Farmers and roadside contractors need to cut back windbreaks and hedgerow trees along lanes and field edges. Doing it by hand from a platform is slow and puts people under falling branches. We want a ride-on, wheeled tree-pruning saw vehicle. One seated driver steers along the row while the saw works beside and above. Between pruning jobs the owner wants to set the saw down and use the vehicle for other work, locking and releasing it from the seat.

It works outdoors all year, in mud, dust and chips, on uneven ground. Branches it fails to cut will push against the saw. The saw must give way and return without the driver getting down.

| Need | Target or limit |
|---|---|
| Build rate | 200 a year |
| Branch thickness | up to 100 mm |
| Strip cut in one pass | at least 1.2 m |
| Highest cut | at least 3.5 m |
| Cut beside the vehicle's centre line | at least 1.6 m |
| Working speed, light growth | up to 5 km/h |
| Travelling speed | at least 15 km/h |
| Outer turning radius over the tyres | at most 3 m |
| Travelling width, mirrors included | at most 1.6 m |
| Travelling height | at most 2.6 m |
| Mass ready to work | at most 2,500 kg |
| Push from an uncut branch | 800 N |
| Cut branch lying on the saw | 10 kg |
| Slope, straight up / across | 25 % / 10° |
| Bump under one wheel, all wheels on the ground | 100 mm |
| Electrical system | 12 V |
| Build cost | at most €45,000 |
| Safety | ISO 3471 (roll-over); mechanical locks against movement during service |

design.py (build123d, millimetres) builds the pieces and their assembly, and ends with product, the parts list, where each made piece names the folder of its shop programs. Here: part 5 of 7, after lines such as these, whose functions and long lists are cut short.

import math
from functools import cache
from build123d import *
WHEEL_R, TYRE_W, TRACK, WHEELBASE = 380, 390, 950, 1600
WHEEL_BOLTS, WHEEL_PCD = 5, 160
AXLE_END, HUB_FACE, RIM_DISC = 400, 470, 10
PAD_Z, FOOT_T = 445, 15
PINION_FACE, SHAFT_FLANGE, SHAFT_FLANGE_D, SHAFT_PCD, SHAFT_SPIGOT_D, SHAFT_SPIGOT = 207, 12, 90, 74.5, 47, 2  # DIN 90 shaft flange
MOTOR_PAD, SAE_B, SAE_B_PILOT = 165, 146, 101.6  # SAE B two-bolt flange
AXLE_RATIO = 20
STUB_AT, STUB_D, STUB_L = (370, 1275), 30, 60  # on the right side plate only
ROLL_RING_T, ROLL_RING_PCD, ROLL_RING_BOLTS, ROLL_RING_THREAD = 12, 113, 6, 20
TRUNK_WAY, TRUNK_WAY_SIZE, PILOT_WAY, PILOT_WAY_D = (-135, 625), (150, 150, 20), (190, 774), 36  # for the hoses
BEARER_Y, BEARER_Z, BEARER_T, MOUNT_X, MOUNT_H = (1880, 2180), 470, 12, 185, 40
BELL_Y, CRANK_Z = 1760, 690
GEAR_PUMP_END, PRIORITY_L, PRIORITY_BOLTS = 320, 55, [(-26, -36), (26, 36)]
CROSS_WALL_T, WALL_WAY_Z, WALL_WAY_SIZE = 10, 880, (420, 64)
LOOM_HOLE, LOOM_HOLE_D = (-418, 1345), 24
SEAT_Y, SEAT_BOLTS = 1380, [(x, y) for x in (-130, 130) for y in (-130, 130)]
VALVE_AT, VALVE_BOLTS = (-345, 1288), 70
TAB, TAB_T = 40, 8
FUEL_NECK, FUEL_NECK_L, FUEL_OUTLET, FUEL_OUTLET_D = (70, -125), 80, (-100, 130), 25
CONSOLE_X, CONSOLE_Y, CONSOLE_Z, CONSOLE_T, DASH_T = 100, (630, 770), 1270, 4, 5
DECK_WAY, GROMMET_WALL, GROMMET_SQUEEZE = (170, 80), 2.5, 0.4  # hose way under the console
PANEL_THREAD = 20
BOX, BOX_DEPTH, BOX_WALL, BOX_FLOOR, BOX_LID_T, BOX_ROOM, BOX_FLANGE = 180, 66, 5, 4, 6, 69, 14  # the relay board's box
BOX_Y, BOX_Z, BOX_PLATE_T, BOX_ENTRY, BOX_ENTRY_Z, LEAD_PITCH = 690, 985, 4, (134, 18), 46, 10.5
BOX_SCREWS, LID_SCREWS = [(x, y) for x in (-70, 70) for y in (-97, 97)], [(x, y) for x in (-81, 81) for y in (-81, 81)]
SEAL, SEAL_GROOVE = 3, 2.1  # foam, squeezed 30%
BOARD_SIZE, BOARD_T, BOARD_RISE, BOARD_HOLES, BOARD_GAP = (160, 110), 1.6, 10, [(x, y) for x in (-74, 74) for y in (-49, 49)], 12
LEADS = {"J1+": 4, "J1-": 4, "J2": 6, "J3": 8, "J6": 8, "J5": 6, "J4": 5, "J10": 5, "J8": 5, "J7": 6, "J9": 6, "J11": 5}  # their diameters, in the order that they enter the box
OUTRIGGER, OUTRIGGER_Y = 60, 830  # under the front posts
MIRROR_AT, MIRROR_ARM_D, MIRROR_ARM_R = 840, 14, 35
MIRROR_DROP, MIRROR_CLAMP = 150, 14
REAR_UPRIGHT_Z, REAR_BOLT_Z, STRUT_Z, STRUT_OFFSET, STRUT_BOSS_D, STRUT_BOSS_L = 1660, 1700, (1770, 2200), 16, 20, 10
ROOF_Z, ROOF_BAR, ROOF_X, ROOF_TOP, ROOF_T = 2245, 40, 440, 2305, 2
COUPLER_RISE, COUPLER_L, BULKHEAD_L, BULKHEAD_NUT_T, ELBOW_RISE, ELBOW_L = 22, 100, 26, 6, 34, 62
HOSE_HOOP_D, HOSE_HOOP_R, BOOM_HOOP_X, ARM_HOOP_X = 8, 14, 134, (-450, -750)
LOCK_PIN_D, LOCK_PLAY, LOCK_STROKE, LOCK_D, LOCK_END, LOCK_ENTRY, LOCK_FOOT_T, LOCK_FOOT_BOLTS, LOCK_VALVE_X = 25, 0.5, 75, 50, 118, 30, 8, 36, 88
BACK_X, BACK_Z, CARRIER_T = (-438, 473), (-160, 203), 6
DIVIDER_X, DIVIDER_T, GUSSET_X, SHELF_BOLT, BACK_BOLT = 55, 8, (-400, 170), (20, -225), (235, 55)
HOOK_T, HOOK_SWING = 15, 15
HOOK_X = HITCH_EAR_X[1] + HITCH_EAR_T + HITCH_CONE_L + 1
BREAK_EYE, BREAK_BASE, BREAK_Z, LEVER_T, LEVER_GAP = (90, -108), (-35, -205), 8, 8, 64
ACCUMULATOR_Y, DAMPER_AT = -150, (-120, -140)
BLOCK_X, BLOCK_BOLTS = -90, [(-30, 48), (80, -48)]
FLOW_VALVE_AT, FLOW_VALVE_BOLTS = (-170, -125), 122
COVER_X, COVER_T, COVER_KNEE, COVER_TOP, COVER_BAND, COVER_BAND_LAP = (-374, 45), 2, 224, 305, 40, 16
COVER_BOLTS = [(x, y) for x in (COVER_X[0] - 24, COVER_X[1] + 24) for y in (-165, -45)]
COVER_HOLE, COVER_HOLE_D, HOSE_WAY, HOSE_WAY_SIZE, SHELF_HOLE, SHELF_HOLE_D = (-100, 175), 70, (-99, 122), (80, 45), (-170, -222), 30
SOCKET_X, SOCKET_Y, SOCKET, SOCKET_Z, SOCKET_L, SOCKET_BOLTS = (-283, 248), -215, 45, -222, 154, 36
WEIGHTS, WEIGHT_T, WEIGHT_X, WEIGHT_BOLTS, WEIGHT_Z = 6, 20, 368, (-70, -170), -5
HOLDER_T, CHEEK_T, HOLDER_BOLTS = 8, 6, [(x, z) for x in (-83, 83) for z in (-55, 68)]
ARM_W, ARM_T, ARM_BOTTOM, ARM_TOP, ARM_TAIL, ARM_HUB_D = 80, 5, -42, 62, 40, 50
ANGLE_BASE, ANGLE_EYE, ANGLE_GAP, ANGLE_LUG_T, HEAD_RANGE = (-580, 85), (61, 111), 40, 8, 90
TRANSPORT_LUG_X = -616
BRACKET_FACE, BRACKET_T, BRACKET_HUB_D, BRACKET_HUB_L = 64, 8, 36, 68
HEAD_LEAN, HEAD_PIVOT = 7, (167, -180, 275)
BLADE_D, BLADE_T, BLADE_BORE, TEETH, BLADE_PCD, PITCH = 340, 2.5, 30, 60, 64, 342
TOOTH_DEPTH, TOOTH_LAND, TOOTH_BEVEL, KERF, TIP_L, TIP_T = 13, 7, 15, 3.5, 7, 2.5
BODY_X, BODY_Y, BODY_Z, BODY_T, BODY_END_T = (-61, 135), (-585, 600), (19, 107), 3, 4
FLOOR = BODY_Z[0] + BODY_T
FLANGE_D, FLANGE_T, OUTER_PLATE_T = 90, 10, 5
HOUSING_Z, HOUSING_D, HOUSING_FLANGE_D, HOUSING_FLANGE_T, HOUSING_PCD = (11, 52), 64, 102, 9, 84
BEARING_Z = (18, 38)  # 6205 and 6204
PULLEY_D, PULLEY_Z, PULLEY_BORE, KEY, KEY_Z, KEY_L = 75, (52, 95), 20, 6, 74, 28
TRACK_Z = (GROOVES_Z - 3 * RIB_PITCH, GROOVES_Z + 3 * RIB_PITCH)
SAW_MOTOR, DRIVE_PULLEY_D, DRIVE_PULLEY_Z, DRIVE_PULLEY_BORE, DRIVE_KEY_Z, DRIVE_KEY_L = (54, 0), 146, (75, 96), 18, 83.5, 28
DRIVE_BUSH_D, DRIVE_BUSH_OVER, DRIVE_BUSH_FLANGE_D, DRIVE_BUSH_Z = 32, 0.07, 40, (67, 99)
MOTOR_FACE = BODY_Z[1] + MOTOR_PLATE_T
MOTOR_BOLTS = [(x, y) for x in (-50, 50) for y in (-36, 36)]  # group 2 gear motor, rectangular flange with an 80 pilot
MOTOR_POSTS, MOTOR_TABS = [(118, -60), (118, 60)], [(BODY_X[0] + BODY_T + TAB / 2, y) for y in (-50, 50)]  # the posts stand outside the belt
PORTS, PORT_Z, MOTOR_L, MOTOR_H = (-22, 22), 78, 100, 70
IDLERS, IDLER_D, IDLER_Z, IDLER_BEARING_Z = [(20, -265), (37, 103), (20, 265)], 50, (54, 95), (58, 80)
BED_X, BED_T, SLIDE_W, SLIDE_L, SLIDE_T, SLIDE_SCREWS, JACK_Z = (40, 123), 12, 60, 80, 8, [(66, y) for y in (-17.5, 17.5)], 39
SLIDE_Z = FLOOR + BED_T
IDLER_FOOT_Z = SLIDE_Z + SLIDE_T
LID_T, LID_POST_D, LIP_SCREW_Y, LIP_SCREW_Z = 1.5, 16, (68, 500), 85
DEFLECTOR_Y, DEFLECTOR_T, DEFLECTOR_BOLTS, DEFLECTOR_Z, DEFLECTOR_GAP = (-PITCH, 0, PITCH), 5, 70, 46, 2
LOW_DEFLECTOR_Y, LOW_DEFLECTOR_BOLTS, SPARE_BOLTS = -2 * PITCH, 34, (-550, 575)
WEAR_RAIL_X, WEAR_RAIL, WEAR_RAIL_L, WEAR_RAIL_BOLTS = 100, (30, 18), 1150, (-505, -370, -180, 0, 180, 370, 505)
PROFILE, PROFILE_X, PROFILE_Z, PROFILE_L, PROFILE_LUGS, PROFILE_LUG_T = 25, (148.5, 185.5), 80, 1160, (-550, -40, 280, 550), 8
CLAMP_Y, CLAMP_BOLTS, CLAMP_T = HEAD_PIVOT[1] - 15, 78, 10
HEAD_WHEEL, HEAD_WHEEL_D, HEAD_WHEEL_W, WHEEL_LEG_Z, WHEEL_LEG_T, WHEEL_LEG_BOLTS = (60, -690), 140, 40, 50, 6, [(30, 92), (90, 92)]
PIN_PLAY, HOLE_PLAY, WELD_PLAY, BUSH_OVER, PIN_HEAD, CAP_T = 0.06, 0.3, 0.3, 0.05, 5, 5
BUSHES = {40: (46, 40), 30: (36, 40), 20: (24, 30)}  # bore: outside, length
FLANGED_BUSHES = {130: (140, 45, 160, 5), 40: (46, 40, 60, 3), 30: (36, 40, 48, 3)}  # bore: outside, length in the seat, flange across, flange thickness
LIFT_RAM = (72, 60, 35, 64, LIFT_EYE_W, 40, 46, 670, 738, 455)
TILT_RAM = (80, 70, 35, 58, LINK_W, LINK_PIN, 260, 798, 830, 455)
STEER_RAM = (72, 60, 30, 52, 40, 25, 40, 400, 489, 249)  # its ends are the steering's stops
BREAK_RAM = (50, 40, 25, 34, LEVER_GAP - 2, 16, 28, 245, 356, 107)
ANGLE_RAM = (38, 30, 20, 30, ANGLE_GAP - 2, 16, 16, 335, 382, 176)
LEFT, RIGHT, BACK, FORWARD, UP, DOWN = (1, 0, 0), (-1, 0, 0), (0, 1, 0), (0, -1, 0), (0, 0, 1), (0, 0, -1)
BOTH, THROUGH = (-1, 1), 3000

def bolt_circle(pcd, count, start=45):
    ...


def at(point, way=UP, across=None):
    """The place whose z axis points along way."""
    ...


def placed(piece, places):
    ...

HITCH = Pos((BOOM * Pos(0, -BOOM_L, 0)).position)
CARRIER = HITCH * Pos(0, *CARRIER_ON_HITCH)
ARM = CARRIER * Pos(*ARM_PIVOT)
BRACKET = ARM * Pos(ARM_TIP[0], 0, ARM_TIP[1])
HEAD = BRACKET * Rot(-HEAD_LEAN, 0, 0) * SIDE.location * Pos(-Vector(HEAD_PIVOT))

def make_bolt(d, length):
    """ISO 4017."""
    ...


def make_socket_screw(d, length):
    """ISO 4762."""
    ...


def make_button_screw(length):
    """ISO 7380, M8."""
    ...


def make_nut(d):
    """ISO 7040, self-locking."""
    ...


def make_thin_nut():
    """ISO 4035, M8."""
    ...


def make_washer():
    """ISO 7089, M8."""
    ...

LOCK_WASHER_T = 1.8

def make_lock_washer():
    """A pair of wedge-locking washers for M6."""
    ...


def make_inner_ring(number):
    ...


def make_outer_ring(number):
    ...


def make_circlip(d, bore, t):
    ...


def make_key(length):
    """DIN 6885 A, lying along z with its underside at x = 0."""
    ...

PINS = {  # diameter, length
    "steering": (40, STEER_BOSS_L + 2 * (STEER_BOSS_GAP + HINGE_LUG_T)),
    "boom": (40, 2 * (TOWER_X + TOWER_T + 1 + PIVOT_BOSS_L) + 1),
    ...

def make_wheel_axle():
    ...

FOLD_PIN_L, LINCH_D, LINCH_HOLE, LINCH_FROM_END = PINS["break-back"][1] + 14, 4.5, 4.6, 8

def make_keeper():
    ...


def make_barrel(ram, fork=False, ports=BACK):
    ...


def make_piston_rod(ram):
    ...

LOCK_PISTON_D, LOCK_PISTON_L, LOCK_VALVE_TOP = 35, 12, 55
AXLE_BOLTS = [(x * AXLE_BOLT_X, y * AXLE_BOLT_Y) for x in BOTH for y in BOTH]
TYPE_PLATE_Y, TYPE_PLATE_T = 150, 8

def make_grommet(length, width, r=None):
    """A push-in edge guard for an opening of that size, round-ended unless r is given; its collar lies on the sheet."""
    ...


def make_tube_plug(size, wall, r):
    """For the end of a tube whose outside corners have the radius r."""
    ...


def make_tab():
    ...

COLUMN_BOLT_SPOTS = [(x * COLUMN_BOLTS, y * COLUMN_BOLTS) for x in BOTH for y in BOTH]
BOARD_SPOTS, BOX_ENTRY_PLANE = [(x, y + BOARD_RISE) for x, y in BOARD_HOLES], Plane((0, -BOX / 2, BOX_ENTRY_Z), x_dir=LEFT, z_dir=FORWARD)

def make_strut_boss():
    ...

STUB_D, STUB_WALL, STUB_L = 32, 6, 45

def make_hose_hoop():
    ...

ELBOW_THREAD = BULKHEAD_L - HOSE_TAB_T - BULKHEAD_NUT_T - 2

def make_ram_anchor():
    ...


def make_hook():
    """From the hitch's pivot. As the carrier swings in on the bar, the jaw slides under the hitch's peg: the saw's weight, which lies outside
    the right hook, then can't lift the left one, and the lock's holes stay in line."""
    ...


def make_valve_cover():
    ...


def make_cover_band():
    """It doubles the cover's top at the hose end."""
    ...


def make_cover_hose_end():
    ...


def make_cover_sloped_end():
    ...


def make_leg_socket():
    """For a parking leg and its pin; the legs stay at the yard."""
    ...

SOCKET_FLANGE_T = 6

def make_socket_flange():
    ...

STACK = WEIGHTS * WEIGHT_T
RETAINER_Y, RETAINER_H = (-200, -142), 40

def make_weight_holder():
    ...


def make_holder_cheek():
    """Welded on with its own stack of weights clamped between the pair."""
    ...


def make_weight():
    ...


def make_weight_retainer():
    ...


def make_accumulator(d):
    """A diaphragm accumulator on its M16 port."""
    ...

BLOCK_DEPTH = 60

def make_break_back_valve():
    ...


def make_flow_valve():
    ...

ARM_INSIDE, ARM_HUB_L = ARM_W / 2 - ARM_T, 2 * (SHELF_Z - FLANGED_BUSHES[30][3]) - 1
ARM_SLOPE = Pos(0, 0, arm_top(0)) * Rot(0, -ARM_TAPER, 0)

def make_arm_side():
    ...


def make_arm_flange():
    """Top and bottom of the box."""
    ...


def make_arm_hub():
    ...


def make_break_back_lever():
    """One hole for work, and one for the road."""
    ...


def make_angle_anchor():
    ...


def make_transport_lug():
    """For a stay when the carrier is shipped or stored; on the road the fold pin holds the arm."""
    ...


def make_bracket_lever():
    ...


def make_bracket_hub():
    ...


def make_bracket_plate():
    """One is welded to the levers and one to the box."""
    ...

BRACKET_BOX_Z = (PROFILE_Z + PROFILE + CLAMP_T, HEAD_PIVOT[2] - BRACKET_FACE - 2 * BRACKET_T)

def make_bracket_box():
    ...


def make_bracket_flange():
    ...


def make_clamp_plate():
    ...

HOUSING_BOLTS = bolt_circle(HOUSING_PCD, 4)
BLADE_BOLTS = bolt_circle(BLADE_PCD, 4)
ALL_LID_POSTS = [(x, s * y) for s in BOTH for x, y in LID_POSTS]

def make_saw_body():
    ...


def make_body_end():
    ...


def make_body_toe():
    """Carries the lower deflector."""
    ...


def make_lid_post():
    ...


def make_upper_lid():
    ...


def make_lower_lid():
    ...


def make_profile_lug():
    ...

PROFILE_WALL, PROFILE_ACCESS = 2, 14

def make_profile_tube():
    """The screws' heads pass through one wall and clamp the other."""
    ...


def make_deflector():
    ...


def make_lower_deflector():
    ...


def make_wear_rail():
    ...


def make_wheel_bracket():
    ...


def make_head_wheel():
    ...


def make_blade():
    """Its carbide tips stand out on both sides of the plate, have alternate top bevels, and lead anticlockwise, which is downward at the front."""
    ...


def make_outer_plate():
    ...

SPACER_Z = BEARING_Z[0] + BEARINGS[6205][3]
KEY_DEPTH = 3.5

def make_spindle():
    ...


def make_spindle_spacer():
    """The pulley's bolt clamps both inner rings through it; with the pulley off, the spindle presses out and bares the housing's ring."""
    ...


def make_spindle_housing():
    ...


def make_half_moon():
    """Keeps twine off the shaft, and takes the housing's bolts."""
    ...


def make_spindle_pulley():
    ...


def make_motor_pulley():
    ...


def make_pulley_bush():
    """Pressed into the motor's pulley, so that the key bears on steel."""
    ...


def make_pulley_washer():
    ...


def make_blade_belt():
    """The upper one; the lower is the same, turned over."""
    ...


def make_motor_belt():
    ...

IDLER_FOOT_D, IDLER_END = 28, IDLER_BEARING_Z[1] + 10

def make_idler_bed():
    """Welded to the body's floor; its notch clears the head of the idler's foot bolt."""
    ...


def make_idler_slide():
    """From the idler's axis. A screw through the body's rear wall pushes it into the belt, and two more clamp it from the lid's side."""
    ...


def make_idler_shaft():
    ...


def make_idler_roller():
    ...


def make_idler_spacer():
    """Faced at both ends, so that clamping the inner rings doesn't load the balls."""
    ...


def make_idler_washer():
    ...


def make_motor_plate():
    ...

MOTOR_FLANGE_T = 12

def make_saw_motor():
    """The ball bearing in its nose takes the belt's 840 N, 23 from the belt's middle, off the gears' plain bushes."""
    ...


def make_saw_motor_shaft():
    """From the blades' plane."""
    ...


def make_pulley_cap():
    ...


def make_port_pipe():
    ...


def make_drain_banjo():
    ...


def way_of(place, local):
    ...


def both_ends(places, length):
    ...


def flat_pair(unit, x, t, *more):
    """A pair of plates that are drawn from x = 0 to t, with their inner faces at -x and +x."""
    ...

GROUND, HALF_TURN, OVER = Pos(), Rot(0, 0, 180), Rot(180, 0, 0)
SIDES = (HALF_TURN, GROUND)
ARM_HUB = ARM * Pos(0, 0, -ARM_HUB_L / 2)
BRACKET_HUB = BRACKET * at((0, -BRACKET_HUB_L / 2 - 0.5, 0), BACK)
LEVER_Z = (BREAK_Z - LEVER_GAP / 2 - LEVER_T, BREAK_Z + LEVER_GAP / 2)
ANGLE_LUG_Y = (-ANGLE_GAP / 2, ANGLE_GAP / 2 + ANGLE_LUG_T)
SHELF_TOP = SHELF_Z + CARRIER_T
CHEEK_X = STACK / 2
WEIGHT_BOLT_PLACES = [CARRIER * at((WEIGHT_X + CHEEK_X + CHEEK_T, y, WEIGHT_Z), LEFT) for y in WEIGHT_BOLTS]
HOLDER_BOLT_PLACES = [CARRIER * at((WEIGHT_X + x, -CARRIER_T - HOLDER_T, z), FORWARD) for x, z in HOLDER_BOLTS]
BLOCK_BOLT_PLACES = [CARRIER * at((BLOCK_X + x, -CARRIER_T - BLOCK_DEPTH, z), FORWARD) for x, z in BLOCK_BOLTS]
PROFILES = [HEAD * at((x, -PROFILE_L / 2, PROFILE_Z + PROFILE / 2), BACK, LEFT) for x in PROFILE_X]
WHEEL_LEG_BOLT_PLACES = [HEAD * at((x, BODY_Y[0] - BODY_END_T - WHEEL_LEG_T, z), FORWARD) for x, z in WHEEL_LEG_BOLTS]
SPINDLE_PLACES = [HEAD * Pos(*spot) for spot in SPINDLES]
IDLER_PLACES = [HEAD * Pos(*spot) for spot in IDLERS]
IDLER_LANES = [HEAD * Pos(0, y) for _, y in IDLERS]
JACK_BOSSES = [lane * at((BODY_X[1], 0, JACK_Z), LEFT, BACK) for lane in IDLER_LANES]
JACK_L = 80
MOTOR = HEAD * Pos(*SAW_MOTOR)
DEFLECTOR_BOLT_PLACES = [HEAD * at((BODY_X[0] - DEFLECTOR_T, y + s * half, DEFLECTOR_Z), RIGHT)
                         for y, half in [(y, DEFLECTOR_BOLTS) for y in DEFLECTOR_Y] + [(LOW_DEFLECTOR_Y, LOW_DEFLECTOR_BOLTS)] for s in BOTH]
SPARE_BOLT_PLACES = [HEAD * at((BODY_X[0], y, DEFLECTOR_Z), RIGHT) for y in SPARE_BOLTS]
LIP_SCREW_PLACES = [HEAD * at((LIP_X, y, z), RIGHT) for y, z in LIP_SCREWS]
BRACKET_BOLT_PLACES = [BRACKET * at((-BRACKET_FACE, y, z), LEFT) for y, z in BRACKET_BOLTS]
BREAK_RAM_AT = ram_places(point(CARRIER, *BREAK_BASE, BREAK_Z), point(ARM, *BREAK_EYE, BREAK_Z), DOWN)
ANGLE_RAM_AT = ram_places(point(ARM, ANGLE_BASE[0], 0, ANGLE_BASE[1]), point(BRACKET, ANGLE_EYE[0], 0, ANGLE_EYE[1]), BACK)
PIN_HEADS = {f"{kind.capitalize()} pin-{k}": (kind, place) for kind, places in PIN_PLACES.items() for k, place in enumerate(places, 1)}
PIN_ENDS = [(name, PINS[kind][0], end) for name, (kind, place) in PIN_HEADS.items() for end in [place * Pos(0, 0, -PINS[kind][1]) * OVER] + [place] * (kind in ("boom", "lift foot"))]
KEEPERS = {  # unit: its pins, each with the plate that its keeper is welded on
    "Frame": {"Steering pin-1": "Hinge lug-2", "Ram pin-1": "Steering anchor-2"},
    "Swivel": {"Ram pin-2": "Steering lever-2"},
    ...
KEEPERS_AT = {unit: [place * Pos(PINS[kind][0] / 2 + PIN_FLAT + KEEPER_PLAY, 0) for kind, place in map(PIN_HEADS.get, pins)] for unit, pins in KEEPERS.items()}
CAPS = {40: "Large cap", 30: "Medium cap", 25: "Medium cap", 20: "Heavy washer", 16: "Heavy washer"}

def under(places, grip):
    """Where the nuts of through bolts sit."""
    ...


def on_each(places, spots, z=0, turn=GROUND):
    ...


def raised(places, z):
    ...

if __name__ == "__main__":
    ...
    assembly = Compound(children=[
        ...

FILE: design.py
        *placed(make_ram_anchor(), [CARRIER * Pos(*BREAK_BASE, z) for z in LEVER_Z]),  # Ram anchor
        *placed(make_hook(), flat_pair(HITCH, HOOK_X, HOOK_T, 0, 0)),  # Hook
        *placed(make_keeper(), KEEPERS_AT["Carrier"]),  # Carrier keeper
        CARRIER * make_valve_cover(),  # Valve cover-1
        CARRIER * make_cover_band(),  # Cover band-1
        CARRIER * make_cover_hose_end(),  # Cover hose end-1
        CARRIER * make_cover_sloped_end(),  # Cover sloped end-1
        *placed(make_bolt(6, 10), on_each([CARRIER], COVER_BOLTS, SHELF_TOP + COVER_T)),  # Cover bolt
        CARRIER * at((COVER_X[0] - COVER_T, *COVER_HOLE), RIGHT) * make_grommet(COVER_HOLE_D, COVER_HOLE_D),  # Cover grommet-1
        CARRIER * Pos(*SHELF_HOLE, SHELF_TOP) * make_grommet(SHELF_HOLE_D, SHELF_HOLE_D),  # Shelf grommet-1
        CARRIER * at((HOSE_WAY[0], -CARRIER_T, HOSE_WAY[1]), FORWARD, LEFT) * make_grommet(*HOSE_WAY_SIZE),  # Back plate grommet-1
        CARRIER * Pos(*FLOW_VALVE_AT, SHELF_TOP) * make_flow_valve(),  # Flow valve-1
        *placed(make_bolt(6, 16), on_each([CARRIER * Pos(*FLOW_VALVE_AT)], [(-FLOW_VALVE_BOLTS, 0), (FLOW_VALVE_BOLTS, 0)], SHELF_TOP + 10)),  # Flow valve bolt
        CARRIER * Pos(BLOCK_X, -CARRIER_T) * make_break_back_valve(),  # Break-back valve-1
        *placed(make_bolt(8, 80), BLOCK_BOLT_PLACES),  # Block bolt
        *placed(make_nut(8), under(BLOCK_BOLT_PLACES, BLOCK_DEPTH + CARRIER_T)),  # Block nut
        CARRIER * at((DIVIDER_X + DIVIDER_T, ACCUMULATOR_Y, 0), LEFT) * make_accumulator(122),  # Accumulator-1
        CARRIER * at((*DAMPER_AT, -SHELF_TOP), DOWN) * make_accumulator(70),  # Damper-1
        *placed(make_leg_socket(), [CARRIER * Pos(x, SOCKET_Y, SOCKET_Z) for x in SOCKET_X]),  # Leg socket
        *placed(make_socket_flange(), [CARRIER * Pos(x, SOCKET_Y, -SHELF_TOP - SOCKET_FLANGE_T) for x in SOCKET_X]),  # Socket flange
        *placed(make_bolt(6, 12), on_each([CARRIER], [(x + s * SOCKET_BOLTS, SOCKET_Y) for x in SOCKET_X for s in BOTH], -SHELF_TOP - SOCKET_FLANGE_T, OVER)),  # Socket bolt
        CARRIER * Pos(WEIGHT_X, -CARRIER_T) * make_weight_holder(),  # Weight holder-1
        *placed(make_holder_cheek(), flat_pair(CARRIER * Pos(WEIGHT_X, 0), CHEEK_X, CHEEK_T, 0, 0)),  # Holder cheek
        *placed(make_bolt(10, 30), HOLDER_BOLT_PLACES),  # Holder bolt
        *placed(make_nut(10), under(HOLDER_BOLT_PLACES, HOLDER_T + CARRIER_T)),  # Holder nut
        *placed(make_weight(), [CARRIER * Pos(WEIGHT_X - STACK / 2 + k * WEIGHT_T, 0) for k in range(WEIGHTS)]),  # Weight
        CARRIER * at((WEIGHT_X, RETAINER_Y[1], WEIGHT_Z), FORWARD, LEFT) * make_weight_retainer(),  # Weight retainer-1
        *placed(make_bolt(12, 150), WEIGHT_BOLT_PLACES),  # Weight bolt
        *placed(make_nut(12), under(WEIGHT_BOLT_PLACES, 2 * (CHEEK_X + CHEEK_T))),  # Weight nut
        BREAK_RAM_AT[0] * make_barrel(BREAK_RAM),  # Break-back barrel-1
        BREAK_RAM_AT[1] * make_piston_rod(BREAK_RAM),  # Break-back rod-1
        # Arm and head bracket
        *placed(make_arm_side(), [ARM * Pos(0, y) for y in (-ARM_INSIDE, ARM_W / 2)]),  # Arm side
        *placed(make_arm_flange(), [ARM * Pos(0, 0, ARM_BOTTOM), ARM * ARM_SLOPE * Pos(0, 0, -ARM_T)]),  # Arm flange
        ARM_HUB * make_arm_hub(),  # Arm hub-1
        *placed(make_break_back_lever(), [ARM * Pos(0, 0, z) for z in LEVER_Z]),  # Break-back lever
        *placed(make_angle_anchor(), [ARM * Pos(0, y) for y in ANGLE_LUG_Y]),  # Angle anchor
        ARM * Pos(TRANSPORT_LUG_X, ANGLE_LUG_T / 2, ARM_BOTTOM) * make_transport_lug(),  # Transport lug-1
        *placed(make_hose_hoop(), [ARM * at((x, ARM_W / 2, 0), BACK, UP) for x in ARM_HOOP_X]),  # Arm hose hoop
        *placed(make_keeper(), KEEPERS_AT["Arm"]),  # Arm keeper
        ANGLE_RAM_AT[0] * make_barrel(ANGLE_RAM, ports=LEFT),  # Angle barrel-1
        ANGLE_RAM_AT[1] * make_piston_rod(ANGLE_RAM),  # Angle rod-1
        *placed(make_bracket_lever(), [BRACKET * Pos(0, y) for y in ANGLE_LUG_Y]),  # Bracket lever
        BRACKET_HUB * make_bracket_hub(),  # Bracket hub-1
        *placed(make_keeper(), KEEPERS_AT["Bracket"]),  # Bracket keeper
        *placed(make_bracket_plate(), [BRACKET * Pos(-BRACKET_FACE - k * BRACKET_T, 0) for k in (1, 2)]),  # Bracket plate
        *placed(make_bolt(8, 30), BRACKET_BOLT_PLACES),  # Bracket bolt
        *placed(make_nut(8), under(BRACKET_BOLT_PLACES, 2 * BRACKET_T)),  # Bracket nut
        HEAD * Pos(HEAD_PIVOT[0], CLAMP_Y, BRACKET_BOX_Z[0]) * make_bracket_box(),  # Bracket box-1
        HEAD * Pos(HEAD_PIVOT[0], CLAMP_Y, PROFILE_Z + PROFILE) * make_bracket_flange(),  # Bracket flange-1
        HEAD * Pos(HEAD_PIVOT[0], CLAMP_Y, PROFILE_Z - CLAMP_T) * make_clamp_plate(),  # Clamp plate-1
        *placed(make_bolt(10, 45), [HEAD * Pos(HEAD_PIVOT[0], CLAMP_Y + s * CLAMP_BOLTS, BRACKET_BOX_Z[0]) for s in BOTH]),  # Clamp bolt
        # Saw head
        HEAD * make_saw_body(),  # Saw body-1
        *placed(make_body_end(), [HEAD * Pos(0, y) for y in (BODY_Y[0], BODY_Y[1] + BODY_END_T)]),  # Body end
        HEAD * make_body_toe(),  # Body toe-1
        *placed(make_lid_post(), on_each([HEAD], ALL_LID_POSTS + MOTOR_POSTS, FLOOR)),  # Lid post
        *placed(make_tab(), on_each([HEAD], MOTOR_TABS, BODY_Z[1] - TAB_T)),  # Motor tab
        *placed(make_idler_bed(), raised(IDLER_LANES, FLOOR)),  # Idler bed
        *placed(make_strut_boss(), JACK_BOSSES),  # Jack boss
        *placed(make_profile_lug(), [HEAD * Pos(0, y, PROFILE_Z - PROFILE_LUG_T) for y in PROFILE_LUGS]),  # Profile lug
        *placed(make_profile_tube(), PROFILES),  # Profile tube
        *placed(make_tube_plug(PROFILE, PROFILE_WALL, 2 * PROFILE_WALL), both_ends(PROFILES, PROFILE_L)),  # Profile plug
        *placed(make_socket_screw(8, 10), on_each([HEAD], [(x, y) for x in PROFILE_X for y in PROFILE_LUGS], PROFILE_Z + PROFILE_WALL)),  # Profile screw
        HEAD * make_lower_lid(),  # Lower lid-1
        HEAD * make_upper_lid(),  # Upper lid-1
        *placed(make_bolt(10, 35), on_each([HEAD], ALL_LID_POSTS, BODY_Z[1] + LID_T + CAP_T)),  # Lid bolt
        *placed(make_strut_boss(), raised(LIP_SCREW_PLACES, -LID_T - STRUT_BOSS_L)),  # Lip boss
        *placed(make_button_screw(12), LIP_SCREW_PLACES),  # Lip screw
        *placed(make_deflector(), [HEAD * Pos(0, y) for y in DEFLECTOR_Y]),  # Deflector
        HEAD * Pos(0, LOW_DEFLECTOR_Y) * make_lower_deflector(),  # Lower deflector-1
        *placed(make_washer(), DEFLECTOR_BOLT_PLACES + SPARE_BOLT_PLACES),  # Deflector washer
        *placed(make_button_screw(20), raised(DEFLECTOR_BOLT_PLACES + SPARE_BOLT_PLACES, 1.6)),  # Deflector bolt
        *placed(make_nut(8), under(DEFLECTOR_BOLT_PLACES, DEFLECTOR_T + BODY_T) + under(SPARE_BOLT_PLACES, BODY_T)),  # Deflector nut
        HEAD * Pos(WEAR_RAIL_X, 0, BODY_Z[0] - WEAR_RAIL[1]) * make_wear_rail(),  # Wear rail-1
        *placed(make_bolt(6, 16), on_each([HEAD], [(WEAR_RAIL_X, y) for y in WEAR_RAIL_BOLTS], FLOOR)),  # Rail bolt
        HEAD * make_wheel_bracket(),  # Wheel bracket-1
        *placed(make_bolt(8, 20), WHEEL_LEG_BOLT_PLACES),  # Wheel bracket bolt
        *placed(make_nut(8), under(WHEEL_LEG_BOLT_PLACES, WHEEL_LEG_T + BODY_END_T)),  # Wheel bracket nut
        HEAD * Pos(*HEAD_WHEEL, WHEEL_LEG_Z + WHEEL_LEG_T + 0.5) * make_head_wheel(),  # Head wheel-1
        HEAD * Pos(*HEAD_WHEEL, WHEEL_LEG_Z + WHEEL_LEG_T + PINS["wheel"][1]) * make_wheel_axle(),  # Wheel axle-1
        HEAD * Pos(*HEAD_WHEEL, WHEEL_LEG_Z) * OVER * make_bolt(10, 20),  # Wheel axle bolt-1
        # Spindles
        *placed(make_spindle_housing(), SPINDLE_PLACES),  # Spindle housing
        *placed(make_half_moon(), [p * turn * Pos(0, 0, HOUSING_Z[0]) for p in SPINDLE_PLACES for turn in SIDES]),  # Half-moon
        *placed(make_bolt(8, 20), on_each(SPINDLE_PLACES, HOUSING_BOLTS, FLOOR + HOUSING_FLANGE_T)),  # Housing bolt
        *placed(make_outer_ring(6205), raised(SPINDLE_PLACES, BEARING_Z[0])),  # Blade bearing outer
        *placed(make_inner_ring(6205), raised(SPINDLE_PLACES, BEARING_Z[0])),  # Blade bearing inner
        *placed(make_outer_ring(6204), raised(SPINDLE_PLACES, BEARING_Z[1])),  # Pulley bearing outer
        *placed(make_inner_ring(6204), raised(SPINDLE_PLACES, BEARING_Z[1])),  # Pulley bearing inner
        *placed(make_circlip(55, 47, 2), raised(SPINDLE_PLACES, BEARING_Z[0] - 2)),  # Housing ring
        *placed(make_spindle_spacer(), raised(SPINDLE_PLACES, SPACER_Z)),  # Spindle spacer
        *placed(make_spindle(), SPINDLE_PLACES),  # Spindle
        *placed(make_key(KEY_L), on_each(SPINDLE_PLACES, [(PULLEY_BORE / 2 - KEY_DEPTH, 0)], KEY_Z)),  # Spindle key
        *placed(make_spindle_pulley(), SPINDLE_PLACES),  # Spindle pulley
        *placed(make_pulley_washer(), raised(SPINDLE_PLACES, PULLEY_Z[1])),  # Pulley washer
        *placed(make_bolt(8, 20), raised(SPINDLE_PLACES, PULLEY_Z[1] + CAP_T)),  # Pulley bolt
        *placed(make_blade(), raised(SPINDLE_PLACES, -BLADE_T)),  # Blade
        *placed(make_outer_plate(), raised(SPINDLE_PLACES, -BLADE_T - OUTER_PLATE_T)),  # Outer plate
        *placed(make_bolt(8, 16), on_each(SPINDLE_PLACES, BLADE_BOLTS, -BLADE_T - OUTER_PLATE_T, OVER)),  # Blade bolt
        # Belts and idlers
        *placed(make_blade_belt(), [HEAD * Pos(0, 0, TRACK_Z[0]) * turn for turn in (OVER, GROUND)]),  # Blade belt
        HEAD * Pos(0, 0, TRACK_Z[1]) * make_motor_belt(),  # Motor belt-1
        *placed(make_idler_shaft(), IDLER_PLACES),  # Idler shaft
        *placed(make_idler_roller(), IDLER_PLACES),  # Idler roller
        *placed(make_outer_ring(6003), [p * Pos(0, 0, z) for p in IDLER_PLACES for z in IDLER_BEARING_Z]),  # Idler bearing outer
        *placed(make_inner_ring(6003), [p * Pos(0, 0, z) for p in IDLER_PLACES for z in IDLER_BEARING_Z]),  # Idler bearing inner
        *placed(make_idler_spacer(), raised(IDLER_PLACES, IDLER_BEARING_Z[0] + 10)),  # Idler spacer
        *placed(make_circlip(37, 31, 1.5), raised(IDLER_PLACES, IDLER_END)),  # Idler ring
        *placed(make_idler_washer(), raised(IDLER_PLACES, IDLER_END)),  # Idler washer
        *placed(make_bolt(8, 16), raised(IDLER_PLACES, IDLER_END + CAP_T)),  # Idler bolt
        *placed(make_idler_slide(), raised(IDLER_PLACES, SLIDE_Z)),  # Idler slide
        *placed(make_bolt(10, 20), on_each(IDLER_PLACES, [(0, 0)], SLIDE_Z, OVER)),  # Idler foot bolt
        *placed(make_washer(), on_each(IDLER_LANES, SLIDE_SCREWS, IDLER_FOOT_Z)),  # Tension washer
        *placed(make_socket_screw(8, 20), on_each(IDLER_LANES, SLIDE_SCREWS, IDLER_FOOT_Z + 1.6)),  # Slide screw

        *placed(make_bolt(8, JACK_L), [place * at((SLIDE_L + JACK_L, 0, JACK_Z), LEFT, BACK) for place in IDLER_PLACES]),  # Tension bolt
        *placed(make_thin_nut(), raised(JACK_BOSSES, STRUT_BOSS_L)),  # Tension nut
        # Saw motor
        HEAD * Pos(0, 0, BODY_Z[1]) * make_motor_plate(),  # Motor plate-1
        *placed(make_bolt(10, 20), on_each([HEAD], MOTOR_POSTS, MOTOR_FACE)),  # Motor plate bolt
        *placed(make_bolt(8, 16), on_each([HEAD], MOTOR_TABS, MOTOR_FACE)),  # Motor tab bolt
        MOTOR * Pos(0, 0, MOTOR_FACE) * make_saw_motor(),  # Saw motor-1
        MOTOR * make_saw_motor_shaft(),  # Saw motor shaft-1
        *placed(make_washer(), on_each([MOTOR], MOTOR_BOLTS, MOTOR_FACE + MOTOR_FLANGE_T)),  # Motor washer
        *placed(make_bolt(8, 25), on_each([MOTOR], MOTOR_BOLTS, MOTOR_FACE + MOTOR_FLANGE_T + 1.6)),  # Motor bolt
        MOTOR * Pos(DRIVE_PULLEY_BORE / 2 - KEY_DEPTH, 0, DRIVE_KEY_Z) * make_key(DRIVE_KEY_L),  # Motor key-1
        MOTOR * make_motor_pulley(),  # Motor pulley-1
        MOTOR * make_pulley_bush(),  # Pulley bush-1
        MOTOR * Pos(0, 0, DRIVE_BUSH_Z[0] - 3) * make_pulley_cap(),  # Pulley cap-1
        MOTOR * Pos(0, 0, DRIVE_BUSH_Z[0] - 3) * OVER * make_lock_washer(),  # Lock washer-1
        MOTOR * Pos(0, 0, DRIVE_BUSH_Z[0] - 3 - LOCK_WASHER_T) * OVER * make_socket_screw(6, 12),  # Pulley screw-1
        *placed(make_port_pipe(), [MOTOR * at((x, -MOTOR_H / 2, MOTOR_FACE + PORT_Z), FORWARD, LEFT) for x in PORTS]),  # Port pipe
        MOTOR * Pos(0, 12, MOTOR_FACE + MOTOR_L) * make_drain_banjo(),  # Drain banjo-1
    ])

    # ==== Pieces
    S355, S235, PIN_STEEL, ALUMINIUM = "structural steel S355", "mild steel S235", "alloy steel 42CrMo4", "aluminium 6061-T6"
    RED, GREY, PALE, BLACK, ZINC = "#c8202a paint", "#3f464f paint", "#7d848d paint", "#1c1f28 paint", "zinc steel"

    def made(material, finish, names):
        return {name: {"folder": name.lower().replace(" ", "_").replace("-", "_"), "material": material, "finish": finish} for name in names.split(", ")}

    def standard(size, names, **more):
        return {name: {"bought": size, **more} for name in names.split(", ")}

    def unit(size, finish, grams, *threads, **more):
        return {"bought": size, "finish": finish, "grams": grams, **({"threads": sum(threads, [])} if threads else {}), **more}

    def tapped(d, pitch, way, length, *mouths, male=False):
        return [{"male": male, "d": d, "pitch": pitch, "from": list(mouth), "to": list(Vector(mouth) + Vector(way) * length)} for mouth in mouths]

    def stud(d, pitch, length):
        return tapped(d, pitch, DOWN, length, (0, 0, 0), male=True)

    def cylinder(name, ram, finish, barrel_grams, rod_grams, more=""):
        size = f"hydraulic cylinder {ram[1]}/{ram[2]}, stroke {ram[-1]}, 250 bar, with bushed eyes{more}"
        return {f"{name} barrel": unit(size, finish, barrel_grams), f"{name} rod": unit(size, "chrome", rod_grams)}

    FRONT_AXLE, REAR_AXLE = f"rigid axle with differential, reducer {AXLE_RATIO}:1", f"hydrostatic through-drive axle: 45 cm3 piston motor that swings back to 21, spring-applied disc brake, differential, reducer {AXLE_RATIO}:1"
    WHEEL = "wheel 31x15.5-15, tractor tread, on rim 13x15"
    SHAFT = "two-piece constant-velocity drive shaft, 400 Nm, with a flanged centre bearing 6009 2RS, and a joint that plunges 15 each way at each DIN 90 flange"
    SAW_MOTOR_UNIT = "hydraulic gear motor 11.2 cm3, group 2, 200 bar at either port, with outrigger ball bearing for belt drives, 2 kN radial"
    BOX_UNIT = f"flanged polycarbonate enclosure {BOX}x{BOX}x{BOX_DEPTH + BOX_LID_T}, IP67, with M4 brass inserts and a breather membrane"
    LOCK_UNIT = f"double-ended locking cylinder {LOCK_PISTON_D}/{LOCK_PIN_D}, stroke {LOCK_STROKE}, with hardened pins, load check and 12 V 1.2 A changeover valve"
    axle_pads = tapped(20, 2.5, DOWN, 35, *[(x, y, PAD_Z - WHEEL_R) for x, y in AXLE_BOLTS])
    pinion_flange = tapped(8, 1.25, FORWARD, SHAFT_FLANGE, *[(x, PINION_FACE, z) for x, z in bolt_circle(SHAFT_PCD, 4)])
    hub_flange = tapped(16, 2, DOWN, 18, *[(x, y, HUB_FACE) for x, y in bolt_circle(WHEEL_PCD, WHEEL_BOLTS)])
    panel_thread = stud(PANEL_THREAD, 1.5, DASH_T + 3)

    pieces = {
        **made(S355, GREY, "Frame rail, Head plate, Tail plate, Hinge lug, Steering anchor, Engine bearer, Deck, Front post, Rear post, Back rail, Front upright, Rear upright, Roof rear bar, Roof rail, Roof front bar, "
                           "Link bar, Link boss, Link stop, Hitch ear, Hitch lug, Hitch bar, Hitch tube, Hitch apron, Hitch peg, Hitch tie, Hitch cone, Lock seat, Outrigger, Cross wall, Step, Seat lid, Battery lid, Mudguard stay, Right mirror arm, Left mirror arm, Mirror foot"),
        **made(S235, GREY, "Seat box, Tab, Rear mudguard, Mudguard skirt, Console, Dash, Box plate, Side hoop, Footwell bow, Grab handle, Strut boss, Roof sheet, Hood, Hood bulkhead, Hood grille, Ballast, "
                           "Hood hatch, Switch plate, Console cover, Post guard, Front mudguard, Mudguard rib, Front sleeve, Rear sleeve"),
        **made(S355, RED, "Axle foot, Right tower plate, Left tower plate, Trunnion, Swivel plate, Swivel web, Hinge arm, Steering boss, Steering lever, Tank wall, Roll plate, Roll tube, "
                          "Frame tube, Foot tube, Pivot tube, Tilt post, Post boss, Foot boss, Foot bridge, Lift ear, Right boom plate, Left boom plate, "
                          "Boom box, Boom stay, Boom tube, Tip stay, Rocker lug, Pivot boss, Tip boss, Eye boss, Eye bridge, Eye gusset, Stop tube, Hose tab, Tie lug, Boom prop, Foot gusset, Stay bracket"),
        **made(S235, RED, "Nose plate, Tank floor, Filter seat, Type plate, Lamp bracket, Hose guide, Trunk guide, Filler neck, Neck collar, Peg, Tower stub"),
        **{f"{name} hose hoop": {"folder": "hose_hoop", "material": S235, "finish": finish} for name, finish in (("Boom", RED), ("Arm", BLACK))},
        **{f"{name} keeper": {"folder": "keeper", "material": S355, "finish": finish} for name, finish in zip(KEEPERS, (GREY, RED, RED, PALE, GREY, BLACK, BLACK))},
        "Motor tab": {"folder": "tab", "material": S235, "finish": BLACK},
        **{name: {"folder": "strut_boss", "material": S235, "finish": BLACK} for name in ("Jack boss", "Lip boss")},
        **made(S355, PALE, "Right rocker plate, Left rocker plate, Rocker hub"),
        **made(S355, BLACK, "Back plate, Top shelf, Bottom shelf, Divider, Shelf gusset, Ram anchor, Hook, Arm side, Arm flange, Arm hub, Break-back lever, Angle anchor, Transport lug, "
                            "Saw body, Body end, Body toe, Lid post, Idler bed, Profile lug, Wheel bracket"),
        **made(S235, BLACK, "Back panel, Fuel trough, Fuel tank top, Fuel neck, Valve cover, Cover band, Cover hose end, Cover sloped end, Lower lid, Upper lid"),
        **made(S355, ZINC, "Roof hinge, Roll ring, Idler slide, Bracket lever, Bracket hub, Bracket keeper, Bracket plate, Bracket box, Bracket flange, Clamp plate, Deflector, Lower deflector, Profile tube, Outer plate, Weight holder, Holder cheek"),
        **made(S235, ZINC, "Battery strap, Large cap, Medium cap, Heavy washer, Lock strap, Leg socket, Socket flange, Weight, Weight retainer, Half-moon, Motor plate, Pulley washer, Pulley cap, Idler washer"),
        **made("steel C45", ZINC, "Spindle spacer, Pulley bush, Idler shaft, Idler roller, Idler spacer, Wheel axle"),
        **made(PIN_STEEL, ZINC, "Steering pin, Hitch pin, Rocker pin, Lift eye pin, Arm pin, Link pin, Tilt pin, Ram pin, Head pin, Angle pin, Break-back pin, Fold pin, Spindle"),
        **made("hardened shaft steel", ZINC, "Boom pin, Lift foot pin"),
        **made(PIN_STEEL, RED, "Frame lock pin"),
        **made(ALUMINIUM, "aluminium", "Spindle housing, Spindle pulley, Motor pulley"),
        **made("HDPE", "black plastic", "Wear rail"),
        **made("FR4", "green plastic", "Relay board"),
        # Fasteners; the nuts lock themselves, and bolts in tapped holes are set with threadlocker
        **standard("ISO4762 M4x8", "Board screw"),
        **standard("ISO4762 M4x10", "Box screw"),
        **standard("ISO4762 M4x16", "Buffer screw, Box lid screw"),
        **standard("ISO4762 M6x12", "Pulley screw"),
        **standard("ISO4762 M8x10", "Profile screw"),
        **standard("ISO4762 M8x20", "Slide screw"),
        **standard("ISO7380 M8x12", "Lip screw"),
        **standard("ISO7380 M8x20", "Deflector bolt"),
        **standard("ISO4017 M6x10", "Cover bolt, Mirror bolt"),
        **standard("ISO4017 M6x12", "Socket bolt"),
        **standard("ISO4017 M6x16", "Flow valve bolt, Brake valve bolt, Rail bolt"),
        **standard("ISO4017 M8x12", "Deck bolt, Panel bolt"),
        **standard("ISO4017 M8x16", "Seat bolt, Seat lid bolt, Blade bolt, Idler bolt, Lock bolt, Motor tab bolt"),
        **standard("ISO4017 M8x20", "Mudguard bolt, Housing bolt, Pulley bolt, Strut foot bolt, Filter bolt, Wheel bracket bolt"),
        **standard("ISO4017 M8x25", "Strut head bolt, Motor bolt, Shaft bolt"),
        **standard("ISO4017 M8x30", "Roll ring bolt, Centre bearing bolt, Bracket bolt"),
        **standard("ISO4017 M8x70", "Priority valve bolt"),
        **standard("ISO4017 M8x80", "Block bolt, Tension bolt"),
        **standard("ISO4017 M10x20", "Small pin bolt, Wheel axle bolt, Idler foot bolt, Motor plate bolt, Shelf bolt"),
        **standard("ISO4017 M10x25", "Engine bolt, Column bolt"),
        **standard("ISO4017 M10x30", "Holder bolt"),
        **standard("ISO4017 M10x35", "Lid bolt"),
        **standard("ISO4017 M10x45", "Clamp bolt"),
        **standard("ISO4017 M10x100", "Cross bolt"),
        **standard("ISO4017 M12x25", "Large pin bolt"),
        **standard("ISO4017 M12x30", "Flange bolt"),
        **standard("ISO4017 M12x65", "Roof bolt"),
        **standard("ISO4017 M12x70", "Front post bolt"),
        **standard("ISO4017 M12x80", "Rear post bolt"),
        **standard("ISO4017 M12x150", "Weight bolt"),
        **standard("ISO4017 M16x30", "Wheel bolt"),
        **standard("ISO4017 M20x40", "Axle bolt"),
        **standard("ISO4017 M20x90", "Ballast bolt"),
        **standard("ISO7040 M8", "Deflector nut, Block nut, Wheel bracket nut, Bracket nut"),
        **standard("ISO7040 M10", "Holder nut, Cross nut, Shelf nut"),
        **standard("ISO7040 M12", "Roof nut, Weight nut"),
        **standard("ISO4035 M8", "Tension nut"),
        "Wing screw": unit("wing screw DIN 316 M8x16", ZINC, 22, stud(8, 1.25, 16)),
        "Linch pin": {"bought": f"linch pin DIN 11023, {LINCH_D} mm, with its ring clip", "finish": ZINC, "material": "spring steel"},
        "Lock washer": {"bought": "wedge-locking washer pair for M6", "finish": ZINC, "material": "steel C45"},
        **standard("ISO7089 M8", "Deflector washer, Motor washer, Tension washer"),
        # Bearings, rings and keys
        **standard("ball bearing 6205 2RS C3", "Blade bearing outer, Blade bearing inner", finish="steel", material="hardened shaft steel"),
        **standard("ball bearing 6204 2RS C3", "Pulley bearing outer, Pulley bearing inner", finish="steel", material="hardened shaft steel"),
        **standard("ball bearing 6003 2RS C3", "Idler bearing outer, Idler bearing inner", finish="steel", material="hardened shaft steel"),
        **{f"Bush {d}": {"bought": f"graphite-plugged bronze bush {d}x{outside}x{length}", "finish": "brass", "material": "phosphor bronze"} for d, (outside, length) in BUSHES.items()},
        **{f"Flanged bush {d}": {"bought": f"graphite-plugged bronze flanged bush {d}x{outside}x{length + t}", "finish": "brass", "material": "phosphor bronze"} for d, (outside, length, _, t) in FLANGED_BUSHES.items()},
        **{name: {"bought": size, "finish": "blackened steel", "material": "spring steel", "flexible": True}
           for name, size in (("Housing ring", "circlip DIN 472 52x2"), ("Idler ring", "circlip DIN 472 35x1.5"))},
        **standard(f"parallel key DIN 6885 A 6x6x{KEY_L}", "Spindle key", finish="steel", material="steel C45"),
        **standard(f"parallel key DIN 6885 A 6x6x{DRIVE_KEY_L}", "Motor key", finish="steel", material="steel C45"),
        "Front axle": unit(FRONT_AXLE, GREY, 78000, axle_pads),
        "Front pinion": unit(FRONT_AXLE, "steel", 3400, pinion_flange),
        "Front hub": unit(FRONT_AXLE, GREY, 14000, hub_flange),
        "Rear axle": unit(REAR_AXLE, GREY, 92000, axle_pads, tapped(12, 1.75, BACK, 20, *[(s * SAE_B / 2, -MOTOR_PAD, 0) for s in BOTH])),
        "Rear pinion": unit(REAR_AXLE, "steel", 4900, pinion_flange),
        "Rear hub": unit(REAR_AXLE, GREY, 14000, hub_flange),
        "Front drive shaft": unit(SHAFT, BLACK, 5500),
        "Rear drive shaft": unit(SHAFT, BLACK, 6200),
        "Centre bearing": unit(SHAFT, BLACK, 1700),
        "Rim": unit(WHEEL, "#b9bdc2 paint", 18000),
        "Tyre": unit(WHEEL, "black rubber", 32000, material="rubber"),
        "Engine": unit("three-cylinder diesel engine 1.1 l, 18.4 kW, with 12 V 40 A alternator, 1.4 kW starter and its relay, glow plugs and their timer relay, fuel solenoid, governor lever, "
                       "and oil pressure and coolant switches", "#3c5f8a paint", 120000, tapped(12, 1.75, BACK, 25, *[(s * SAE_B / 2, BELL_Y, CRANK_Z) for s in BOTH])),
        "Engine mount": unit("anti-vibration mount 60x40, M10", "black rubber", 260, stud(10, 1.5, BEARER_T), tapped(10, 1.5, DOWN, 16, (0, 0, MOUNT_H))),
        "Radiator": unit("radiator with oil cooler, 20 kW, with fan shroud and sealing frame", "black paint", 14000),
        "Silencer": unit("exhaust silencer", "steel", 5000),
        "Air cleaner": unit("dry air cleaner", "black plastic", 1800),
        # Hydraulics
        "Pump set": unit("variable piston pump 21 cm3 with gear pump 11 cm3, SAE B", BLACK, 24000, tapped(8, 1.25, DOWN, 20, *[(x, y, GEAR_PUMP_END) for x, y in PRIORITY_BOLTS])),
        "Priority valve": unit("load-sensing priority valve 40 l/min for a pump's rear ports, with 210 bar relief", BLACK, 3000),
        "Brake valve": unit("3/2 solenoid valve 12 V 1.2 A, vented when off", "aluminium", 900),
        "Drive motor": unit(REAR_AXLE, BLACK, 13000),
        "Drive motor shaft": unit(REAR_AXLE, "steel", 3700),
        "Saw motor": unit(SAW_MOTOR_UNIT, BLACK, 3400, tapped(20, 1.5, BACK, 16, *[(x, -MOTOR_H / 2, PORT_Z) for x in PORTS]), tapped(12, 1.5, DOWN, 12, (0, 12, MOTOR_L))),
        "Saw motor shaft": unit(SAW_MOTOR_UNIT, "steel", 300, tapped(6, 1, UP, 12, (0, 0, DRIVE_BUSH_Z[0] + 1))),
        **cylinder("Steering", STEER_RAM, GREY, 5500, 3200),
        **cylinder("Lift", LIFT_RAM, GREY, 9700, 6400, " and a hose-burst valve in the piston side's port"),
        **cylinder("Tilt", TILT_RAM, GREY, 10500, 5700),
        **cylinder("Break-back", BREAK_RAM, BLACK, 2200, 1600, " and a cushion at the closed end"),
        **cylinder("Angle", ANGLE_RAM, BLACK, 1600, 1100),
        "Lock barrel": unit(LOCK_UNIT, BLACK, 3000),
        "Lock pin": unit(LOCK_UNIT, "chrome", 1210),
        "Control valve": unit("three-spool control valve, 45 l/min, with 210 bar relief, 225 bar shock and anti-cavitation valves on the lift and tilt ports, port check valves, "
                              "12 V 1.2 A lock valve, levers and neutral switch", BLACK, 10000, tapped(8, 1.25, UP, 16, *[(0, s * VALVE_BOLTS, 0) for s in BOTH])),
        "Steering unit": unit("load-sensing hydrostatic steering unit 160 cm3, with 175 bar pilot relief and shock valves", BLACK, 6000, tapped(10, 1.5, DOWN, 18, *[(x, y, 0) for x, y in COLUMN_BOLT_SPOTS])),
        "Steering column": unit("steering column with 350 mm wheel", "black plastic", 3700),
        "Pedal": unit("rocking pedal valve, forward and reverse, spring-centred", BLACK, 2200),
        "Brake pedal": unit("pedal valve for a spring-applied brake, with inching", BLACK, 1900),
        "Hand throttle": unit("hand throttle with friction disc, for a Bowden cable; M20x1.5", "black plastic", 250, panel_thread),
        "Flow valve": unit("flow regulator 25 l/min with 200 bar relief, anti-cavitation valve, 100 bar brake valve in the motor's return, opened by the feed, 12 V 1.5 A selector valves, and throttled check valves for a cylinder", "aluminium", 7800),
        "Break-back valve": unit("manifold with 80 bar charging, relief and check cartridges, and a 0.8 mm return throttle", "aluminium", 4600),
        "Accumulator": unit("diaphragm accumulator 0.75 l, 210 bar", BLACK, 2800, stud(16, 1.5, 14)),
        "Damper": unit("diaphragm accumulator 0.16 l, 250 bar", BLACK, 900, stud(16, 1.5, 14)),
        "Return filter": unit("tank-top return filter with its O-ring, 60 l/min", "black plastic", 1200),
        "Suction fitting": unit("hose stem M30x1.5 with bonded seal", ZINC, 190, stud(30, 1.5, 14)),
        "Drain plug": unit("drain plug M20x1.5 with bonded seal", ZINC, 70, stud(20, 1.5, 12)),
        "Tank coupler": unit("quick coupler M16x1.5 with bonded seal", ZINC, 150, stud(16, 1.5, 30)),
        "Bulkhead coupler": unit("bulkhead elbow M16x1.5 with half-inch quick coupler, both halves", ZINC, 330, stud(16, 1.5, BULKHEAD_L)),
        "Bulkhead nut": unit("bulkhead lock nut M16x1.5", ZINC, 15, tapped(16, 1.5, UP, BULKHEAD_NUT_T, (0, 0, 0))),
        "Hose elbow": unit("90 degree hose end with swivel nut M16x1.5", ZINC, 110, tapped(16, 1.5, UP, ELBOW_THREAD, (0, 0, 0))),
        "Port pipe": unit("port pipe M20x1.5 with half-inch quick coupler", ZINC, 420, stud(20, 1.5, 14)),
        "Drain banjo": unit("banjo fitting M12x1.5 for 8 mm tube", ZINC, 60, stud(12, 1.5, 10)),
        "Filler cap": unit("vented push-in filler cap for a 54 mm neck, NBR", "black rubber", 150, material="rubber"),
        "Fuel pickup": unit(f"fuel dip tube with return, in a push-in NBR bush for a {FUEL_OUTLET_D} mm hole", "black rubber", 60, material="rubber"),
        **{f"{name} grommet": {"bought": f"push-in grommet {length}x{width}, NBR", "finish": "black rubber", "material": "rubber"}
           for name, (length, width, *_) in (("Deck", DECK_WAY), ("Wall", WALL_WAY_SIZE), ("Loom", [LOOM_HOLE_D] * 2), ("Trunk", TRUNK_WAY_SIZE), ("Pilot", [PILOT_WAY_D] * 2),
                                             ("Back plate", HOSE_WAY_SIZE), ("Cover", [COVER_HOLE_D] * 2), ("Shelf", [SHELF_HOLE_D] * 2))},
        **{f"{name} plug": {"bought": f"push-in end plug for {size} mm tube, EPDM", "finish": "black rubber", "material": "rubber"} for name, size in (("Roof bar", ROOF_BAR), ("Outrigger", OUTRIGGER), ("Stub", STUB_D), ("Profile", PROFILE))},
        # Electrics
        "Battery": unit("starter battery 12 V 74 Ah", "black plastic", 18000),
        "Terminal fuse": unit("battery terminal clamp with 30 A fuse", "brass", 120),
        "Isolator": unit("battery isolator 12 V 250 A, M20x1.5", "red plastic", 220, tapped(PANEL_THREAD, 1.5, UP, 12, (0, 0, 0), male=True)),
        "Isolator nut": unit("panel nut M20x1.5", "brass", 20, tapped(PANEL_THREAD, 1.5, UP, 6, (0, 0, 0))),
        "Push button": unit("push button 12 V 10 A, momentary, M20x1.5", "black plastic", 50, panel_thread),
        "Unlock button": unit("shrouded push button 12 V 10 A, momentary, M20x1.5", "yellow plastic", 60, panel_thread),
        "Parking switch": unit("parking brake switch 12 V 10 A, two poles, M20x1.5", "black plastic", 60, panel_thread),
        "Warning lamps": unit("cluster of four warning lamps 12 V 0.5 W, M20x1.5", "black plastic", 80, panel_thread),
        "Valve socket": unit("four-pole angled bulkhead socket with plug, 12 V 10 A, IP67, M16x1.5", "black plastic", 70, stud(16, 1.5, BULKHEAD_L)),
        "Selector switch": unit("selector switch 12 V 10 A, a contact each for saw, off and head angle; M20x1.5", "black plastic", 60, panel_thread),
        "Key switch": unit("key switch 12 V 20 A, M20x1.5", "black plastic", 60, panel_thread),
        "Stop button": unit("emergency stop button 12 V 10 A, M20x1.5", "red plastic", 60, panel_thread),
        "Work lamp": unit("work lamp 12 V 24 W", "chrome", 450, stud(8, 1.25, TYPE_PLATE_T)),
        "Relay box": unit(BOX_UNIT, "grey plastic", 520, tapped(4, 0.7, DOWN, 8, *[(*spot, BOARD_GAP) for spot in BOARD_SPOTS]), tapped(4, 0.7, DOWN, 12, *[(*spot, BOX_DEPTH) for spot in LID_SCREWS])),
        "Relay box lid": unit(BOX_UNIT, "grey plastic", 230),
        "Box seal": {"bought": f"lid seal of the {BOX} mm enclosure, closed-cell foam {SEAL}x{SEAL}", "finish": "black rubber", "material": "foam"},
        "Cable entry": {"bought": f"push-in cable entry {BOX_ENTRY[0]}x{BOX_ENTRY[1]} for {len(LEADS)} leads, IP67, NBR", "finish": "black rubber", "material": "rubber"},
        # Fittings
        "Seat": unit("suspension seat with slide rails, lap belt and seat switch", "black plastic", 22000, tapped(8, 1.25, UP, 18, *[(x, y, 0) for x, y in SEAT_BOLTS])),
        "Mirror": unit("mirror head 160x222 with steel collar for a 14 mm arm", "black plastic", 700, tapped(6, 1, BACK, MIRROR_CLAMP - MIRROR_ARM_D / 2, (0, -MIRROR_CLAMP, 0))),
        "Buffer": unit("rubber buffer 34x18 with a steel washer moulded in", "black rubber", 25),
        "Gas strut": unit("gas strut 20/10 with a slotted link, 430 long", BLACK, 420),
        "Head wheel": unit("rubber-tyred wheel 140x40, plain bore 20", "black rubber", 550),
        "Blade": unit(f"carbide-tipped circular saw blade {BLADE_D}x{BLADE_BORE}, {TEETH} teeth, kerf {KERF} on a {BLADE_T} plate", "steel", 1640),
        "Blade belt": unit("ribbed belt 5 PK 935", "black rubber", 70, material="rubber"),
        "Motor belt": unit("ribbed belt 5 PK 1020", "black rubber", 76, material="rubber"),
    }

    # ==== Order of assembly, with the joins that each step makes; all welds are MIG
    joins = []

    def nos(name, last=1, first=1, step=1):
        return [f"{name}-{k}" for k in range(first, last + 1, step)]

    def put(copies, way=None, travel=60, to=(), each=(), how="weld", **more):
        """One step. Its copies are joined to all that "to" names, and one by one to those of "each"."""
        copies = [copies] if isinstance(copies, str) else copies
        joins.extend([copy, other, how] for copy in copies for other in to)
        joins.extend([copy, each[k * len(each) // len(copies)], how] for k, copy in enumerate(copies) if each)
        return {"put": copies, **({"from": [round(v, 5) for v in way], "travel": travel} if way else {}), **more}

    def both_sides(copies, travel=60, way=LEFT, to=(), each=(), how="weld"):
        """Two steps: every other copy comes from the opposite side."""
        return [put(copies[k::2], Vector(way) * side, travel, to, each[k::2], how) for k, side in enumerate(BOTH)]

    def from_the_sides(right, left, first, travel=500):
        return [put(copies, path=[first, [side * travel, 0, 0]]) for side, copies in zip(BOTH, (right, left))]

    def group(name, *steps):
        return {"group": name, "steps": list(steps)}

    def pinned(*names):
        """Puts in each pin, then its cap and bolt."""
        caps, bolts = [CAPS[d] for _, d, _ in PIN_ENDS], ["Large pin bolt" if d > 20 else "Small pin bolt" for _, d, _ in PIN_ENDS]
        steps = []
        for name in names:
            ends = [(k, way_of(end, UP)) for k, (pin_name, _, end) in enumerate(PIN_ENDS) if pin_name == name]
            steps.append(put(name, -ends[0][1], PINS[PIN_HEADS[name][0]][1] + 5))
            steps += [put(f"{kind[k]}-{kind[:k + 1].count(kind[k])}", way, 30) for k, way in ends for kind in (caps, bolts)]
        return steps

    def keepers(name):
        return [put(f"{name} keeper-{k}", way_of(place, UP), 20, to=[seat]) for k, (place, seat) in enumerate(zip(KEEPERS_AT[name], KEEPERS[name].values()), 1)]

    def cross_bolted(k):
        return [put(f"Cross bolt-{k}", path=[[0, 0, 108], [0, 240, 0], [800, 0, 0]]), put(f"Cross nut-{k}", DOWN, 35)]

    def inside(*steps):
        return [copy for step in steps for copy in (inside(*step["steps"]) if "group" in step else step["put"]) if copy[0] != "@"]

    rails, posts, rear_posts = nos("Frame rail", 2), nos("Front post", 2), nos("Rear post", 2)
    rear_frame = [
        put(rails),
        put("Head plate-1", FORWARD, to=rails),
        put("Tail plate-1", BACK, to=rails),
        put(nos("Hinge lug", 2), FORWARD, to=["Head plate-1"]),
        put(nos("Steering anchor", 2), RIGHT, to=rails[1:]),
        *keepers("Frame"),
        put(nos("Engine bearer", 2), DOWN, to=rails),
        put(nos("Axle foot", 4, 3), DOWN, each=rails),
        put("Deck-1", UP, to=[*rails, "Head plate-1", "Tail plate-1"]),
        put(nos("Outrigger", 2), DOWN, to=["Head plate-1", "Deck-1"]),
        put("Step-1", LEFT, 200, to=["Head plate-1", "Deck-1"]),
        *both_sides(nos("Rear mudguard", 2), 450, each=rails),
        *both_sides(nos("Mudguard skirt", 2), each=nos("Rear mudguard", 2)),
        put("Seat box-1", UP, to=["Deck-1"]),
        put("Cross wall-1", UP, to=["Deck-1", "Seat box-1"]),
        put("Tab-1", UP, to=["Cross wall-1"]),
        put(nos("Tab", 4, 2) + nos("Tab", 12, 11), UP, to=["Seat box-1"]),
        put(nos("Tab", 9, 5), UP, to=["Deck-1"]),
        put("Console-1", UP, to=["Deck-1"]),
        put("Box plate-1", BACK, 100, to=["Console-1"]),
        put("Dash-1", UP, to=["Console-1"]),
        put("Tab-10", BACK, to=["Dash-1"]),
        put(posts, UP, to=["Deck-1"]),
        put(rear_posts, UP, 260, to=["Deck-1", "Cross wall-1", "Seat box-1"]),
        put("Back rail-1", BACK, to=rear_posts),
        put(nos("Tab", 16, 15), FORWARD, to=["Back rail-1"]),
        put(nos("Tab", 18, 17), FORWARD, each=rear_posts),
        put(nos("Tab", 20, 19), LEFT, to=rear_posts[1:]),
        *both_sides(nos("Strut boss", 2), way=RIGHT, each=rear_posts),
        put(nos("Side hoop", 2), UP, 700, to=["Deck-1"], each=rear_posts),
        put("Switch plate-1", LEFT, to=["Side hoop-1"]),
        put("Footwell bow-1", FORWARD, 300, to=posts),
        *both_sides(nos("Grab handle", 2), each=posts),
        *both_sides(nos("Mirror foot", 2), each=posts),
        *both_sides(["Right mirror arm-1", "Left mirror arm-1"], each=nos("Mirror foot", 2)),
        put(["Trunk grommet-1", *nos("Pilot grommet", 2)], FORWARD, 20, to=["Head plate-1"], how="press"),
        put("Wall grommet-1", FORWARD, 20, to=["Cross wall-1"], how="press"),
        put(nos("Outrigger plug", 2), FORWARD, 20, each=nos("Outrigger", 2), how="press"),
    ]

    swivel = [
        put("Trunnion-1"),
        put("Swivel plate-1", BACK, 130, to=["Trunnion-1"]),
        put("Hinge arm-1", BACK, to=["Swivel plate-1"]),
        put("Steering boss-1", UP, to=["Hinge arm-1"]),
        put(nos("Steering lever", 2), UP, 170, to=["Steering boss-1"]),
        put("Hinge arm-2", UP, to=["Swivel plate-1", "Steering boss-1"]),
        *both_sides(nos("Swivel web", 2), to=["Swivel plate-1", "Trunnion-1", *nos("Hinge arm", 2)]),
        *keepers("Swivel"),
        *both_sides(nos("Flanged bush 40", 2), way=UP, to=["Steering boss-1"], how="press"),
    ]
    roll_ring = [put("Roll ring-1", FORWARD, 20), put(nos("Roll ring bolt", ROLL_RING_BOLTS), FORWARD, 35)]

    towers, cross_tubes = ["Right tower plate-1", "Left tower plate-1"], ["Frame tube-1", "Foot tube-1", "Pivot tube-1"]
    mudguards = [group(f"mudguard {k}", put(f"Front mudguard-{k}"), put(nos("Mudguard rib", 2 * k, 2 * k - 1), UP, to=[f"Front mudguard-{k}"])) for k in (1, 2)]
